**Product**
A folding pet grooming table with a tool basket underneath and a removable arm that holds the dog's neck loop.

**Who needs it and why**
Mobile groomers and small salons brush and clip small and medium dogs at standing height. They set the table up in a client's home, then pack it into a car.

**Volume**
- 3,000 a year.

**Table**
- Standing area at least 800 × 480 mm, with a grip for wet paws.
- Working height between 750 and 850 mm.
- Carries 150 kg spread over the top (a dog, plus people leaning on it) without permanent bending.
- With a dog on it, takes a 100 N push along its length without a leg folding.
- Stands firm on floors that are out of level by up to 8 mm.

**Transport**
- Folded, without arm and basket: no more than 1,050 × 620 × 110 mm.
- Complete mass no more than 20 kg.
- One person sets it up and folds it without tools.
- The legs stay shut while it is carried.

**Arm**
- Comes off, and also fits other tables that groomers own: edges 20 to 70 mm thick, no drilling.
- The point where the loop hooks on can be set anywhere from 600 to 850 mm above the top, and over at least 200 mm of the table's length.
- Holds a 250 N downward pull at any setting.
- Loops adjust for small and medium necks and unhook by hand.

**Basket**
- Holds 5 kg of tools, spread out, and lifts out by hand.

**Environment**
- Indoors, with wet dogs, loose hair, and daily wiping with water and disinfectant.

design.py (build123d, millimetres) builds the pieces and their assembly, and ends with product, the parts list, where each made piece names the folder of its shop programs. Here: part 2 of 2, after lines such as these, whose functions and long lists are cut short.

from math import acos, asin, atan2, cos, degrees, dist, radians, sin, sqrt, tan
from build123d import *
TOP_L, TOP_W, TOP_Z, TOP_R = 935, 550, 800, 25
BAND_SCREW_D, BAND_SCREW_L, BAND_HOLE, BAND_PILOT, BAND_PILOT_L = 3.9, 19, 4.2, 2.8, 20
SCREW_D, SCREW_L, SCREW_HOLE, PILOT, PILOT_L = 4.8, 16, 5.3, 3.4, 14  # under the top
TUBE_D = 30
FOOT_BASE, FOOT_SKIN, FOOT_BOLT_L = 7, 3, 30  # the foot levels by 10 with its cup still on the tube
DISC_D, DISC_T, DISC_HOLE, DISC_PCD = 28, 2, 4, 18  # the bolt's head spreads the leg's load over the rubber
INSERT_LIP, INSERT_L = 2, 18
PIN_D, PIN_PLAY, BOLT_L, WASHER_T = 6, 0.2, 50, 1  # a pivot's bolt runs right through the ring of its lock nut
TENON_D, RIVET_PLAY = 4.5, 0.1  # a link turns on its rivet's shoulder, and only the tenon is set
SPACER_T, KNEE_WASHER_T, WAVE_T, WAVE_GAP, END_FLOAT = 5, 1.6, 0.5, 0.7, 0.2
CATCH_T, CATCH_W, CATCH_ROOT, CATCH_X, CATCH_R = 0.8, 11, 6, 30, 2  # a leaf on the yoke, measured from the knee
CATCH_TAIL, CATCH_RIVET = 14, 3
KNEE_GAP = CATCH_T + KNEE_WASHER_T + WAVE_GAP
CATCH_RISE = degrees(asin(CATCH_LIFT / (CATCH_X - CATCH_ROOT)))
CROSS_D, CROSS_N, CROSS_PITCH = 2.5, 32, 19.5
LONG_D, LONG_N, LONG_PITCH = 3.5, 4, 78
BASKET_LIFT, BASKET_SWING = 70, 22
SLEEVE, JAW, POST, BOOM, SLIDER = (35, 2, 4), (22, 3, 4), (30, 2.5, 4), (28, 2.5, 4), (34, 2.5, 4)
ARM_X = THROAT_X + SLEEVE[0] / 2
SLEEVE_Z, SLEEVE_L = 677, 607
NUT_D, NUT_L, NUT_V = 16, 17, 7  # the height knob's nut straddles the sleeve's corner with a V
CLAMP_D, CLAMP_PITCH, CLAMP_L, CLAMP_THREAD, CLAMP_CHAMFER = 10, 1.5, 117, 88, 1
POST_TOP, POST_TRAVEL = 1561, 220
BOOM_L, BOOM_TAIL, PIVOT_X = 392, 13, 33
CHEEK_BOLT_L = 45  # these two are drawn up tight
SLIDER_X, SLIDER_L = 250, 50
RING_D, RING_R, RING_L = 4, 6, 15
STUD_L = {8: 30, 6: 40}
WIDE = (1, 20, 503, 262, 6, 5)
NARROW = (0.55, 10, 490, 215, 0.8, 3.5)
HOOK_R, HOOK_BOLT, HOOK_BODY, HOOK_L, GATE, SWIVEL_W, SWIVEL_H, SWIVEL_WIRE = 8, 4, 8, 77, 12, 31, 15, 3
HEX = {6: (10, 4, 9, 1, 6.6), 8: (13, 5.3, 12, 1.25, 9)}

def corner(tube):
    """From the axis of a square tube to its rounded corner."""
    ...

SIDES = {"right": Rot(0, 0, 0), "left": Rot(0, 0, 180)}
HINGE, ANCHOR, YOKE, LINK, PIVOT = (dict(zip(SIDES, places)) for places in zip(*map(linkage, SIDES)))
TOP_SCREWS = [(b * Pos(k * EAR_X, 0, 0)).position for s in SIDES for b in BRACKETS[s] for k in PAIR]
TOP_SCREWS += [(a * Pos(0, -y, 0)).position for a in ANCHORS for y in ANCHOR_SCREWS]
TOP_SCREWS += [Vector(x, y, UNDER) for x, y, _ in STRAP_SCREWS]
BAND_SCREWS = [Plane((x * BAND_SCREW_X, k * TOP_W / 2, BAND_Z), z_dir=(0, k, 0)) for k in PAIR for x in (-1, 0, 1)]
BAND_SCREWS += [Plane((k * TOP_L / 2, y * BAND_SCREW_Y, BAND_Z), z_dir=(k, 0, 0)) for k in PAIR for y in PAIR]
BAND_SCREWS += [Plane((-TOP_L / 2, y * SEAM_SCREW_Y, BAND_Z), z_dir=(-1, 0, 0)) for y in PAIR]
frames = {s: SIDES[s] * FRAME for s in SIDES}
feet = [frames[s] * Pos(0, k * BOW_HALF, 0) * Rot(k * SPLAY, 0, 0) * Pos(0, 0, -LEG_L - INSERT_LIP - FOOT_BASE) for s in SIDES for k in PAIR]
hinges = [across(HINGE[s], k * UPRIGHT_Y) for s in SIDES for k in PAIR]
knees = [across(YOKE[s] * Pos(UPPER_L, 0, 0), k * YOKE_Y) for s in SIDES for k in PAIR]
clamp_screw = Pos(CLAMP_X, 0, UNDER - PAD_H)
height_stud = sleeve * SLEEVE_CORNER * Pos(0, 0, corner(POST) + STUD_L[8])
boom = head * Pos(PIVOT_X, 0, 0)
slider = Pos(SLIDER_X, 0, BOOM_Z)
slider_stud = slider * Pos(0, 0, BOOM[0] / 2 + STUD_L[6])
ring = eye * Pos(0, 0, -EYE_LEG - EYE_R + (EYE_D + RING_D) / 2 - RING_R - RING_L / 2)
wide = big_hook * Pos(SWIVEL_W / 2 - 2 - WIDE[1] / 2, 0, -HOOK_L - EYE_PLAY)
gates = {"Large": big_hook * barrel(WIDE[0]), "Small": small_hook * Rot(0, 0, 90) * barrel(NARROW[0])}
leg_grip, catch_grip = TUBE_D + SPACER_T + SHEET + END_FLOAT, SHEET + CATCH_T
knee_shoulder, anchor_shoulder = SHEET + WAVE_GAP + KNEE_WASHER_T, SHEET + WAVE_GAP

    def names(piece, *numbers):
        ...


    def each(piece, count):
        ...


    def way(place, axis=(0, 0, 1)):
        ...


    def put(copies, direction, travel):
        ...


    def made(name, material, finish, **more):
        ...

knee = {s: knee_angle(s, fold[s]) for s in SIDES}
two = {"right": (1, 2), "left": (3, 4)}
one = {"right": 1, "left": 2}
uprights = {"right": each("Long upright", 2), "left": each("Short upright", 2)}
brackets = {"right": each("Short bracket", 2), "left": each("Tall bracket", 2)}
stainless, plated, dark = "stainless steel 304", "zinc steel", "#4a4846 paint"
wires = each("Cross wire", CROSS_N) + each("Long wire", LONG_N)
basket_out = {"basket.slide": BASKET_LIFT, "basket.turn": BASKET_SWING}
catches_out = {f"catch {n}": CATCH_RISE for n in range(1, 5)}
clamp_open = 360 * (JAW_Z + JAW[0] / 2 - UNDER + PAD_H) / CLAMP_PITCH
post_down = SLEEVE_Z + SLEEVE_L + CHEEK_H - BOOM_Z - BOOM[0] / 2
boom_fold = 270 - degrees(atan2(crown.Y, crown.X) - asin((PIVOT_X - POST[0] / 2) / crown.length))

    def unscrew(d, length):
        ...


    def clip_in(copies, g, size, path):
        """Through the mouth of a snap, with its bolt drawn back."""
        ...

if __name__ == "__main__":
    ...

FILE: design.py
    def frame_steps(s):
        """A leg frame with its braces and anchors."""
        up, inward = way(frames[s]), way(frames[s], (-1, 0, 0))
        steps = [{"put": [f"Bow-{one[s]}"]}, put(uprights[s], up, 30), put(names("Peg", *two[s]), inward, 20)]
        braces = [{"put": [f"Yoke-{one[s]}"]}]
        for n in two[s]:
            out, down = way(hinges[n - 1]), -way(feet[n - 1])
            braces += [put([f"{p}-{n}"], out, 15) for p in ("Knee catch", "Catch rivet", "Knee washer", "Knee spring", "Lower link", "Knee rivet")]
            braces += [put([f"Anchor washer-{n}"], -out, 10), put([f"Anchor-{n}"], -out, 10), put([f"Anchor rivet-{n}"], out, 15)]
            steps += [put([f"Tube insert-{n}"], down, 30), {"group": f"foot {n}", "steps": [{"put": [f"Foot bolt-{n}"]}, put([f"Foot-{n}"], down, 15)]},
                      put([f"@foot {n}"], down, 40), put([f"Spacer-{n}"], -out, 15)]
        steps += [{"group": f"{s} braces", "steps": braces}, put([f"@{s} braces"], inward, 60)]
        return steps + [put([f"Leg rivet-{n}"], -way(hinges[n - 1]), 50) for n in two[s]]

    def hinge_steps(n):
        out = way(hinges[n - 1])
        return [put(names("Hinge washer", 2 * n - 1, 2 * n), (1, 0, 0), 30), put([f"Hinge bolt-{n}"], out, 55), put([f"Hinge nut-{n}"], -out, 15)]

    def thread(male, d, start, end):
        return [{"male": male, "d": d, "pitch": HEX[d][3], "from": [0, 0, start], "to": [0, 0, end]}]

    def knob_steps(knob, stud, place):
        return [{"group": knob, "steps": [{"put": [f"{stud}-1"]}, put([f"{knob}-1"], way(place), 25)]}, put([f"@{knob}"], way(place), 30)]

    product = {
        "name": "Folding pet grooming table with clamp-on arm",
        "yearly": 3000,
        "pieces": {
            **made("Core", "plywood", "birch plywood"),
            **made("Mat", "rubber", "#8a3b8c rubber"),
            **made("Edge band", "aluminium 6063-T6", "aluminium"),
            **made("Bow", stainless, "polished stainless steel"),
            **made("Long upright", stainless, "polished stainless steel"),
            **made("Short upright", stainless, "polished stainless steel"),
            **made("Peg", stainless, "polished stainless steel"),
            **made("Foot", "rubber", "black rubber"),
            **made("Leg strap", "rubber", "black rubber"),
            **made("Short bracket", "mild steel S235", plated),
            **made("Tall bracket", "mild steel S235", plated),
            **made("Anchor", "mild steel S235", plated),
            **made("Yoke", "mild steel S235", plated),
            **made("Lower link", "mild steel S235", plated),
            **made("Knee catch", "steel C45", plated, flexible=True),
            **made("Rim", "mild steel S235", "#303032 paint"),
            **made("Cross wire", "mild steel S235", "#303032 paint"),
            **made("Long wire", "mild steel S235", "#303032 paint"),
            **made("Sleeve", "mild steel S235", dark),
            **made("Sleeve nut", "mild steel S235", dark, threads=thread(False, 8, 0, NUT_L - NUT_V)),
            **made("Sole", "steel DC01", dark),
            **made("Shoe", "steel DC01", dark),
            **made("Jaw", "mild steel S235", dark),
            **made("Jaw bush", "mild steel S235", dark, threads=[{"male": False, "d": CLAMP_D, "pitch": CLAMP_PITCH, "from": [0, 0, -JAW[0] / 2], "to": [0, 0, JAW[0] / 2]}]),
            **made("Clamp screw", "mild steel S235", plated, set=True,
                   threads=[{"male": True, "d": CLAMP_D, "pitch": CLAMP_PITCH, "from": [0, 0, 0], "to": [0, 0, -CLAMP_THREAD]}]),
            **made("Pad", "free-cutting steel 11SMnPb30", plated),
            **made("Handwheel", "PA6-GF30", "black plastic"),
            **made("Height knob", "PA6-GF30", "black plastic"),
            **made("Slider knob", "PA6-GF30", "black plastic"),
            **made("Post", stainless, "polished stainless steel"),
            **made("Cheek", stainless, "polished stainless steel"),
            **made("Boom", stainless, "polished stainless steel"),
            **made("Slider", stainless, "polished stainless steel"),
            **made("Eye", stainless, "stainless steel"),
            **made("Wide loop", "fabric", "black fabric"),
            **made("Narrow loop", "fabric", "black fabric"),
            "Band screw": {"bought": f"TAPPING {BAND_SCREW_D}x{BAND_SCREW_L}"},
            "Top screw": {"bought": f"TAPPING {SCREW_D}x{SCREW_L}"},
            "Hinge bolt": {"bought": f"ISO7380 M{PIN_D}x{BOLT_L}"},
            "Hinge nut": {"bought": f"ISO10511 M{PIN_D}"},
            "Cheek bolt": {"bought": f"ISO7380 M{PIN_D}x{CHEEK_BOLT_L}", "finish": "stainless steel"},
            "Boom bolt": {"bought": f"ISO7380 M{PIN_D}x{BOLT_L}", "finish": "stainless steel"},
            "Cheek nut": {"bought": f"ISO10511 M{PIN_D}"},
            "Catch rivet": {"bought": f"RIVET {CATCH_RIVET}x{catch_grip:g}"},
            **{name: {"bought": f"semi-tubular {kind}", "material": "cold-heading steel C10C", "finish": plated, "grams": grams, "set": True}
               for name, kind, grams in (("Leg rivet", f"rivet {PIN_D} for a grip of {leg_grip:g}", 10),
                                         ("Knee rivet", f"shoulder rivet {PIN_D} x {knee_shoulder:g}, tenon {TENON_D}", 3),
                                         ("Anchor rivet", f"shoulder rivet {PIN_D} x {anchor_shoulder:g}, tenon {TENON_D}", 2.5))},
            "Knee washer": {"bought": f"ISO7089 M{PIN_D}"},
            "Knee spring": {"bought": f"DIN137 M{PIN_D}"},
            "Anchor washer": {"bought": f"DIN137 M{PIN_D}"},
            "Spacer": {"bought": f"nylon saddle washer 6.4 x 14 x {SPACER_T}, for {TUBE_D} tube", "material": "PA6", "finish": "white plastic", "grams": 0.5},
            "Hinge washer": {"bought": "nylon washer 6.4 x 18 x 1", "material": "PA6", "finish": "white plastic", "grams": 0.25},
            "Boom washer": {"bought": "nylon washer 6.4 x 12 x 1", "material": "PA6", "finish": "white plastic", "grams": 0.1},
            "Foot bolt": {"bought": f"levelling stud M8 x {FOOT_BOLT_L} with a {DISC_D} mm disc head", "material": "cold-heading steel C10C", "finish": plated, "grams": 19,
                          "threads": thread(True, 8, 0, -FOOT_BOLT_L)},
            "Height stud": {"bought": f"ISO4017 M8x{STUD_L[8]}"},
            "Slider stud": {"bought": f"ISO4017 M6x{STUD_L[6]}"},
            "Tube insert": {"bought": "ribbed tube insert with M8 thread, for 30 x 1 round tube", "material": "PA6-GF30", "finish": "black plastic", "grams": 12,
                            "threads": thread(False, 8, 0, INSERT_LIP + INSERT_L)},
            "Slider nut": {"bought": "DIN 6330 nut M6, 1.5 d high", "material": stainless, "finish": "stainless steel", "grams": 4, "threads": thread(False, 6, 0, HEX[6][2])},
            "Ring": {"bought": f"welded oval link, {RING_D} mm wire", "material": stainless, "finish": "stainless steel", "grams": 7},
            "Plug": {"bought": "ribbed plug for 28 x 2.5 square tube", "material": "LDPE", "finish": "black plastic", "grams": 3},

            **{name: {"bought": f"swivel bolt snap {width} mm", "material": "zinc", "finish": "chrome", "grams": grams}
               for name, width, grams in (("Large snap", 25, 24), ("Large snap bolt", 25, 3), ("Small snap", 10, 6), ("Small snap bolt", 10, 0.5))},
            "Buckle": {"bought": "cam buckle clip for 20 mm webbing", "material": "acetal (POM)", "finish": "black plastic", "grams": 6},
            "Keeper": {"bought": "locking slide clip for 20 mm webbing", "material": "acetal (POM)", "finish": "black plastic", "grams": 7},
            "Strap slide": {"bought": "slide clip for 10 mm webbing", "material": "zinc", "finish": "chrome", "grams": 3},
        },

        "bodies": {
            "top": ["Core-1"],
            **{f"{s} legs": [f"Bow-{one[s]}", *uprights[s], *(c for p in ("Peg", "Tube insert", "Leg rivet", "Spacer") for c in names(p, *two[s]))] for s in SIDES},
            **{f"{s} yoke": [f"Yoke-{one[s]}", *(c for p in ("Knee catch", "Catch rivet", "Knee rivet", "Knee washer", "Knee spring") for c in names(p, *two[s]))] for s in SIDES},
            **{f"{s} links": names("Lower link", *two[s]) for s in SIDES},
            **{f"foot {n}": [f"Foot-{n}", f"Foot bolt-{n}"] for n in range(1, 5)},
            "basket": ["Rim-1", *wires],
            "clamp": ["Sleeve-1", "Sole-1", "Shoe-1", "Jaw-1", "Jaw bush-1", "Sleeve nut-1"],
            "clamp screw": ["Clamp screw-1", "Handwheel-1"],
            "pad": ["Pad-1"],
            "height knob": ["Height stud-1", "Height knob-1"],
            "post": ["Post-1", *each("Cheek", 2), *each("Cheek bolt", 2), "Boom bolt-1", *each("Cheek nut", 3), *each("Boom washer", 2)],
            "boom": ["Boom-1", *each("Plug", 2)],
            "slider": ["Slider-1", "Slider nut-1", "Eye-1", "Ring-1"],
            "snaps": ["Large snap-1", "Small snap-1", "Narrow loop-1", *each("Strap slide", 2)],
            "wide loop": ["Wide loop-1", "Buckle-1", "Keeper-1"],
            "slider knob": ["Slider stud-1", "Slider knob-1"],
            **{f"{g.lower()} gate": [f"{g} snap bolt-1"] for g in gates},
        },
        "joins": [
            ["Mat-1", "Core-1", "glue"],
            ["Edge band-1", "Core-1", "glue"], ["Edge band-1", "Mat-1", "glue"],  # bedded in polyurethane sealant, which fills its seam too
            *[[c, f"Bow-{one[s]}", "weld"] for s in SIDES for c in uprights[s] + names("Peg", *two[s])],  # TIG
            *[[f"Tube insert-{n}", f"Bow-{one[s]}", "press"] for s in SIDES for n in two[s]],
            *[[f"Foot-{n}", f"Foot bolt-{n}", "overmould"] for n in range(1, 5)],
            *[[c, "Rim-1", "weld"] for c in wires],  # resistance welds at every crossing
            *[[c, d, "weld"] for c in each("Long wire", LONG_N) for d in each("Cross wire", CROSS_N)],
            *[[c, "Sleeve-1", "weld"] for c in ("Sole-1", "Shoe-1", "Jaw-1", "Sleeve nut-1")],  # MIG
            ["Shoe-1", "Sole-1", "weld"], ["Jaw bush-1", "Jaw-1", "weld"],
            ["Handwheel-1", "Clamp screw-1", "overmould"], ["Height knob-1", "Height stud-1", "overmould"], ["Slider knob-1", "Slider stud-1", "overmould"],
            *[[c, "Boom-1", "press"] for c in each("Plug", 2)],
            ["Slider nut-1", "Slider-1", "weld"], ["Eye-1", "Slider-1", "weld"],  # TIG
            ["Ring-1", "Eye-1", "linked"], ["Small snap-1", "Large snap-1", "linked"],
            # Both ends of each loop are bar-tacked under its swivel. Released, its clips slide along it to set the neck size
            ["Buckle-1", "Wide loop-1", "clamp"], ["Keeper-1", "Wide loop-1", "clamp"], *[[c, "Narrow loop-1", "clamp"] for c in each("Strap slide", 2)],
        ],
        "joints": [
            {"name": "basket", "type": "turn-slide", "on": "top", "moves": "basket", "at": [0, 0, -TOP_Z], "axis": [0, 0, 1], "about": [1, 0, 0],
             "range": {"slide": [0, BASKET_LIFT], "turn": [0, BASKET_SWING]}, "after": {"basket.slide": BASKET_LIFT}, "loose": True},
            # A knee stops past centre on its tab, and its catch snaps in; about 30 N on the tie bar frees both.
            # The frames are swung by hand, and braked by hinge nuts and wave washers. Folded, the leg strap holds them shut; it is drawn buttoned flat under the core
            *[joint for s in SIDES for joint in (
                {"name": f"{s} legs", "type": "hinge", "on": "top", "moves": f"{s} legs", "at": HINGE[s].position, "axis": way(SIDES[s], (0, 1, 0)), "holds_by": "hand"},
                {"name": f"{s} yoke", "type": "hinge", "on": "top", "moves": f"{s} yoke", "at": ANCHOR[s].position, "axis": way(SIDES[s], (0, -1, 0)),
                 "holds_by": [f"Knee catch-{two[s][0]}", f"Lower link-{two[s][0]}"]},
                {"name": f"{s} knee", "type": "hinge", "on": f"{s} yoke", "moves": f"{s} links", "at": LINK[s].position, "axis": way(SIDES[s], (0, 1, 0)),
                 "range": [0, knee[s]], "lifted": True, "holds_by": "hand",
                 "after": {**basket_out, **catches_out, **({"right knee": knee["right"]} if s == "left" else {})}})],
            *[{"name": f"leveller {n}", "type": "screw", "on": f"{s} legs", "moves": f"foot {n}", "at": feet[n - 1].position, "axis": -way(feet[n - 1]),
               **unscrew(8, FOOT_SKIN + DISC_T + FOOT_BOLT_L - FOOT_BASE), "lifted": True, "holds_by": [f"Foot-{n}", f"Bow-{one[s]}"]}
              for s in SIDES for n in two[s]],
            # With its screw backed off the clamp only lies on the top; it can be set elsewhere along the edge too
            {"name": "arm", "type": "slide", "on": "top", "moves": "clamp", "at": [ARM_X, 0, TOP_Z], "axis": [1, 0, 0], "range": [0, 120], "loose": True,
             "after": {"clamp screw": -1800}, "holds_by": ["Pad-1", "Core-1"]},
            {"name": "clamp screw", "type": "screw", "on": "clamp", "moves": "clamp screw", "at": clamp_screw.position, "axis": [0, 0, 1], "pitch": CLAMP_PITCH,
             "range": [clamp_open, 0]},
            {"name": "pad", "type": "hinge", "on": "clamp screw", "moves": "pad", "at": clamp_screw.position, "axis": [0, 0, 1]},
            {"name": "height knob", "type": "screw", "on": "clamp", "moves": "height knob", "at": height_stud.position, "axis": way(height_stud),
             **unscrew(8, SLEEVE[0] / sqrt(2) + NUT_L - NUT_V - corner(POST))},
            {"name": "post", "type": "slide", "on": "clamp", "moves": "post", "at": [ARM_X, 0, SLEEVE_Z + SLEEVE_L], "axis": [0, 0, 1],
             "range": [post_down, POST_TRAVEL], "comes_out": True, "after": {"height knob": 360, "snaps": 45},
             "holds_by": ["Height stud-1", "Post-1"]},
            {"name": "boom", "type": "hinge", "on": "post", "moves": "boom", "at": boom.position, "axis": [0, 1, 0], "range": [0, boom_fold]},
            {"name": "slider knob", "type": "screw", "on": "slider", "moves": "slider knob", "at": slider_stud.position, "axis": way(slider_stud),
             **unscrew(6, (SLIDER[0] - BOOM[0]) / 2 + HEX[6][2])},
            {"name": "slider", "type": "slide", "on": "boom", "moves": "slider", "at": slider.position, "axis": [1, 0, 0],
             "range": [boom.position.X + BOOM_TAIL - BOOM_L + SLIDER_L / 2 - SLIDER_X, ARM_X - POST[0] / 2 - SLIDER_L / 2 - SLIDER_X], "comes_out": True,
             "after": {"slider knob": 360}, "holds_by": ["Slider stud-1", "Boom-1"]},
            {"name": "snaps", "type": "hinge", "on": "slider", "moves": "snaps", "at": (ring * Pos(0, 0, -RING_L / 2 - RING_R)).position, "axis": [0, 1, 0], "slack": True},
            {"name": "wide loop", "type": "hinge", "on": "snaps", "moves": "wide loop", "at": wide.position, "axis": [1, 0, 0], "slack": True},
            *[{"name": f"{g.lower()} gate", "type": "slide", "on": "snaps", "moves": f"{g.lower()} gate", "at": gates[g].position, "axis": -way(gates[g]),
               "range": [0, GATE * leash[0]], "holds_by": [f"{g} snap bolt-1", f"{g} snap-1"]} for g, leash in zip(gates, (WIDE, NARROW))],
        ],
        "loops": [{"between": [f"{s} links", f"{s} legs"], "at": PIVOT[s].position, "axis": [0, 1, 0]} for s in SIDES],
        "limbs": [{"name": f"catch {n}", "of": f"Knee catch-{n}", "box": [[CATCH_ROOT, -CATCH_W, -CATCH_T], [CATCH_X + CATCH_W, CATCH_W, 2 * KNEE_GAP]],
                   "at": (p * Pos(CATCH_ROOT, 0, CATCH_T / 2)).position, "axis": way(p, (0, 1, 0)), "range": [0, CATCH_RISE]} for n, p in enumerate(knees, 1)],
        "stops": [
            *[{"joint": f"{s} knee", "at": 0, "between": [f"Yoke-{one[s]}", f"Lower link-{two[s][0]}"]} for s in SIDES],
            {"joint": "right knee", "at": knee["right"], "between": ["Peg-1", "Core-1"]},
            {"joint": "left knee", "at": knee["left"], "between": ["Bow-2", "Long upright-1"]},
            {"joint": "boom", "at": 0, "between": ["Boom-1", "Post-1"]},
            {"joint": "boom", "at": boom_fold, "between": ["Slider knob-1", "Post-1"]},
            {"joint": "post", "at": post_down, "between": ["Cheek-1", "Sleeve-1"]},
            {"joint": "clamp screw", "at": clamp_open, "between": ["Pad-1", "Jaw bush-1"]},
        ],
        "order": [
            {"put": ["Core-1"]}, put(["Mat-1"], (0, 0, 1), 10), put(["Edge band-1"], (0, 0, 1), 40),
            *[put([f"Band screw-{n}"], p.z_dir, 30) for n, p in enumerate(BAND_SCREWS, 1)],
            put(brackets["right"] + brackets["left"], (0, 0, -1), 30), put(each("Top screw", 8), (0, 0, -1), 120),
            *[step for s in SIDES for step in ({"group": f"{s} frame", "steps": frame_steps(s)}, put([f"@{s} frame"], (0, 0, -1), 60))],
            *[step for n in range(1, 5) for step in hinge_steps(n)],
            put(["Leg strap-1"], (0, 0, -1), 30),
            put(each("Top screw", len(TOP_SCREWS))[8:], (0, 0, -1), 120),
            {"group": "basket", "steps": [{"put": ["Rim-1"]}, put(each("Long wire", LONG_N), (0, 0, 1), 60), put(each("Cross wire", CROSS_N), (0, 0, 1), 60)]},
            {"put": ["@basket"], "path": [[0, 0, BASKET_LIFT], [0, -450, 0]]},
            {"group": "clamp", "steps": [
                {"put": ["Sleeve-1"]}, put(["Sole-1"], (0, 0, 1), SLEEVE_L), put(["Shoe-1"], (0, 0, 1), SLEEVE_L),
                {"group": "jaw", "steps": [{"put": ["Jaw-1"]}, put(["Jaw bush-1"], (0, 0, 1), 30)]}, put(["@jaw"], (-1, 0, 0), 50),
                put(["Sleeve nut-1"], way(height_stud), 15),
                {"group": "screw", "steps": [{"put": ["Clamp screw-1"]}, put(["Handwheel-1"], (0, 0, -1), 30)]}, put(["@screw"], (0, 0, -1), 100),
                put(["Pad-1"], (0, 0, 1), 8)]},
            put(["@clamp"], (1, 0, 0), 120),  # with its screw backed off to pass the band, and then tightened
            {"group": "post", "steps": [
                {"put": ["Post-1"]}, put(["Cheek-1"], (0, -1, 0), 10), put([*each("Cheek bolt", 2), "Boom bolt-1"], (0, -1, 0), 55),
                *[put([c], (0, 1, 0), 50) for c in ("Boom washer-1", "Boom-1", "Boom washer-2", "Cheek-2", *each("Cheek nut", 3))],
                put(["Plug-1"], (-1, 0, 0), 20), put(["Plug-2"], (1, 0, 0), 20),
                {"group": "slider", "steps": [
                    {"put": ["Eye-1"]}, {"put": ["Ring-1"], "path": [[0, 0, 17], [20, 0, 0]]}, put(["Slider-1"], (0, 0, 1), 10), put(["Slider nut-1"], (0, 0, 1), 15)]},
                {"group": "leashes", "steps": [
                    {"put": ["Small snap-1", "Small snap bolt-1"]}, put(each("Strap slide", 2), (0, 1, 0), 30), {"put": ["Narrow loop-1"], "in_place": "threaded"},
                    clip_in(["Large snap-1", "Large snap bolt-1"], "Small", NARROW[0], [[0, -1, -4], [0, -20, 0]]),
                    put(["Buckle-1", "Keeper-1"], (0, 1, 0), 30), {"put": ["Wide loop-1"], "in_place": "threaded"},
                    clip_in(["@slider"], "Large", WIDE[0], [[0, 0, -9], [-30, 0, 0]])]},
                put(["@leashes"], (-1, 0, 0), 160), *knob_steps("Slider knob", "Slider stud", slider_stud)]},
            put(["@post"], (0, 0, 1), 340), *knob_steps("Height knob", "Height stud", height_stud),
        ],
        "show": [
            {"move": {"height knob": 360, "slider knob": 360}, "seconds": 0.5}, {"move": {"post": 180, "slider": 120}, "seconds": 1.2},
            {"move": {"post": 0, "slider": 0}, "seconds": 1}, {"move": {"height knob": 0, "slider knob": 0}, "seconds": 0.5},
            *[{"move": {joint: value}, "seconds": 0.4} for joint, value in basket_out.items()],
            {"move": catches_out, "seconds": 0.1}, *[{"move": {f"{s} knee": knee[s]}, "seconds": 1.2} for s in SIDES],
        ],
        "carries": [{"on": ["Mat-1"], "newtons": 1470}, {"on": ["Eye-1"], "newtons": 250}, {"on": each("Long wire", LONG_N), "newtons": 50}],
        "spec": {"loads": [{"on": "Eye-1", "newtons": 250, "way": [0, 0, -1]}, {"joint": "clamp screw", "newton_metres": 5},
                           {"joint": "height knob", "newton_metres": 3}, {"joint": "slider knob", "newton_metres": 2.5}]},
    }
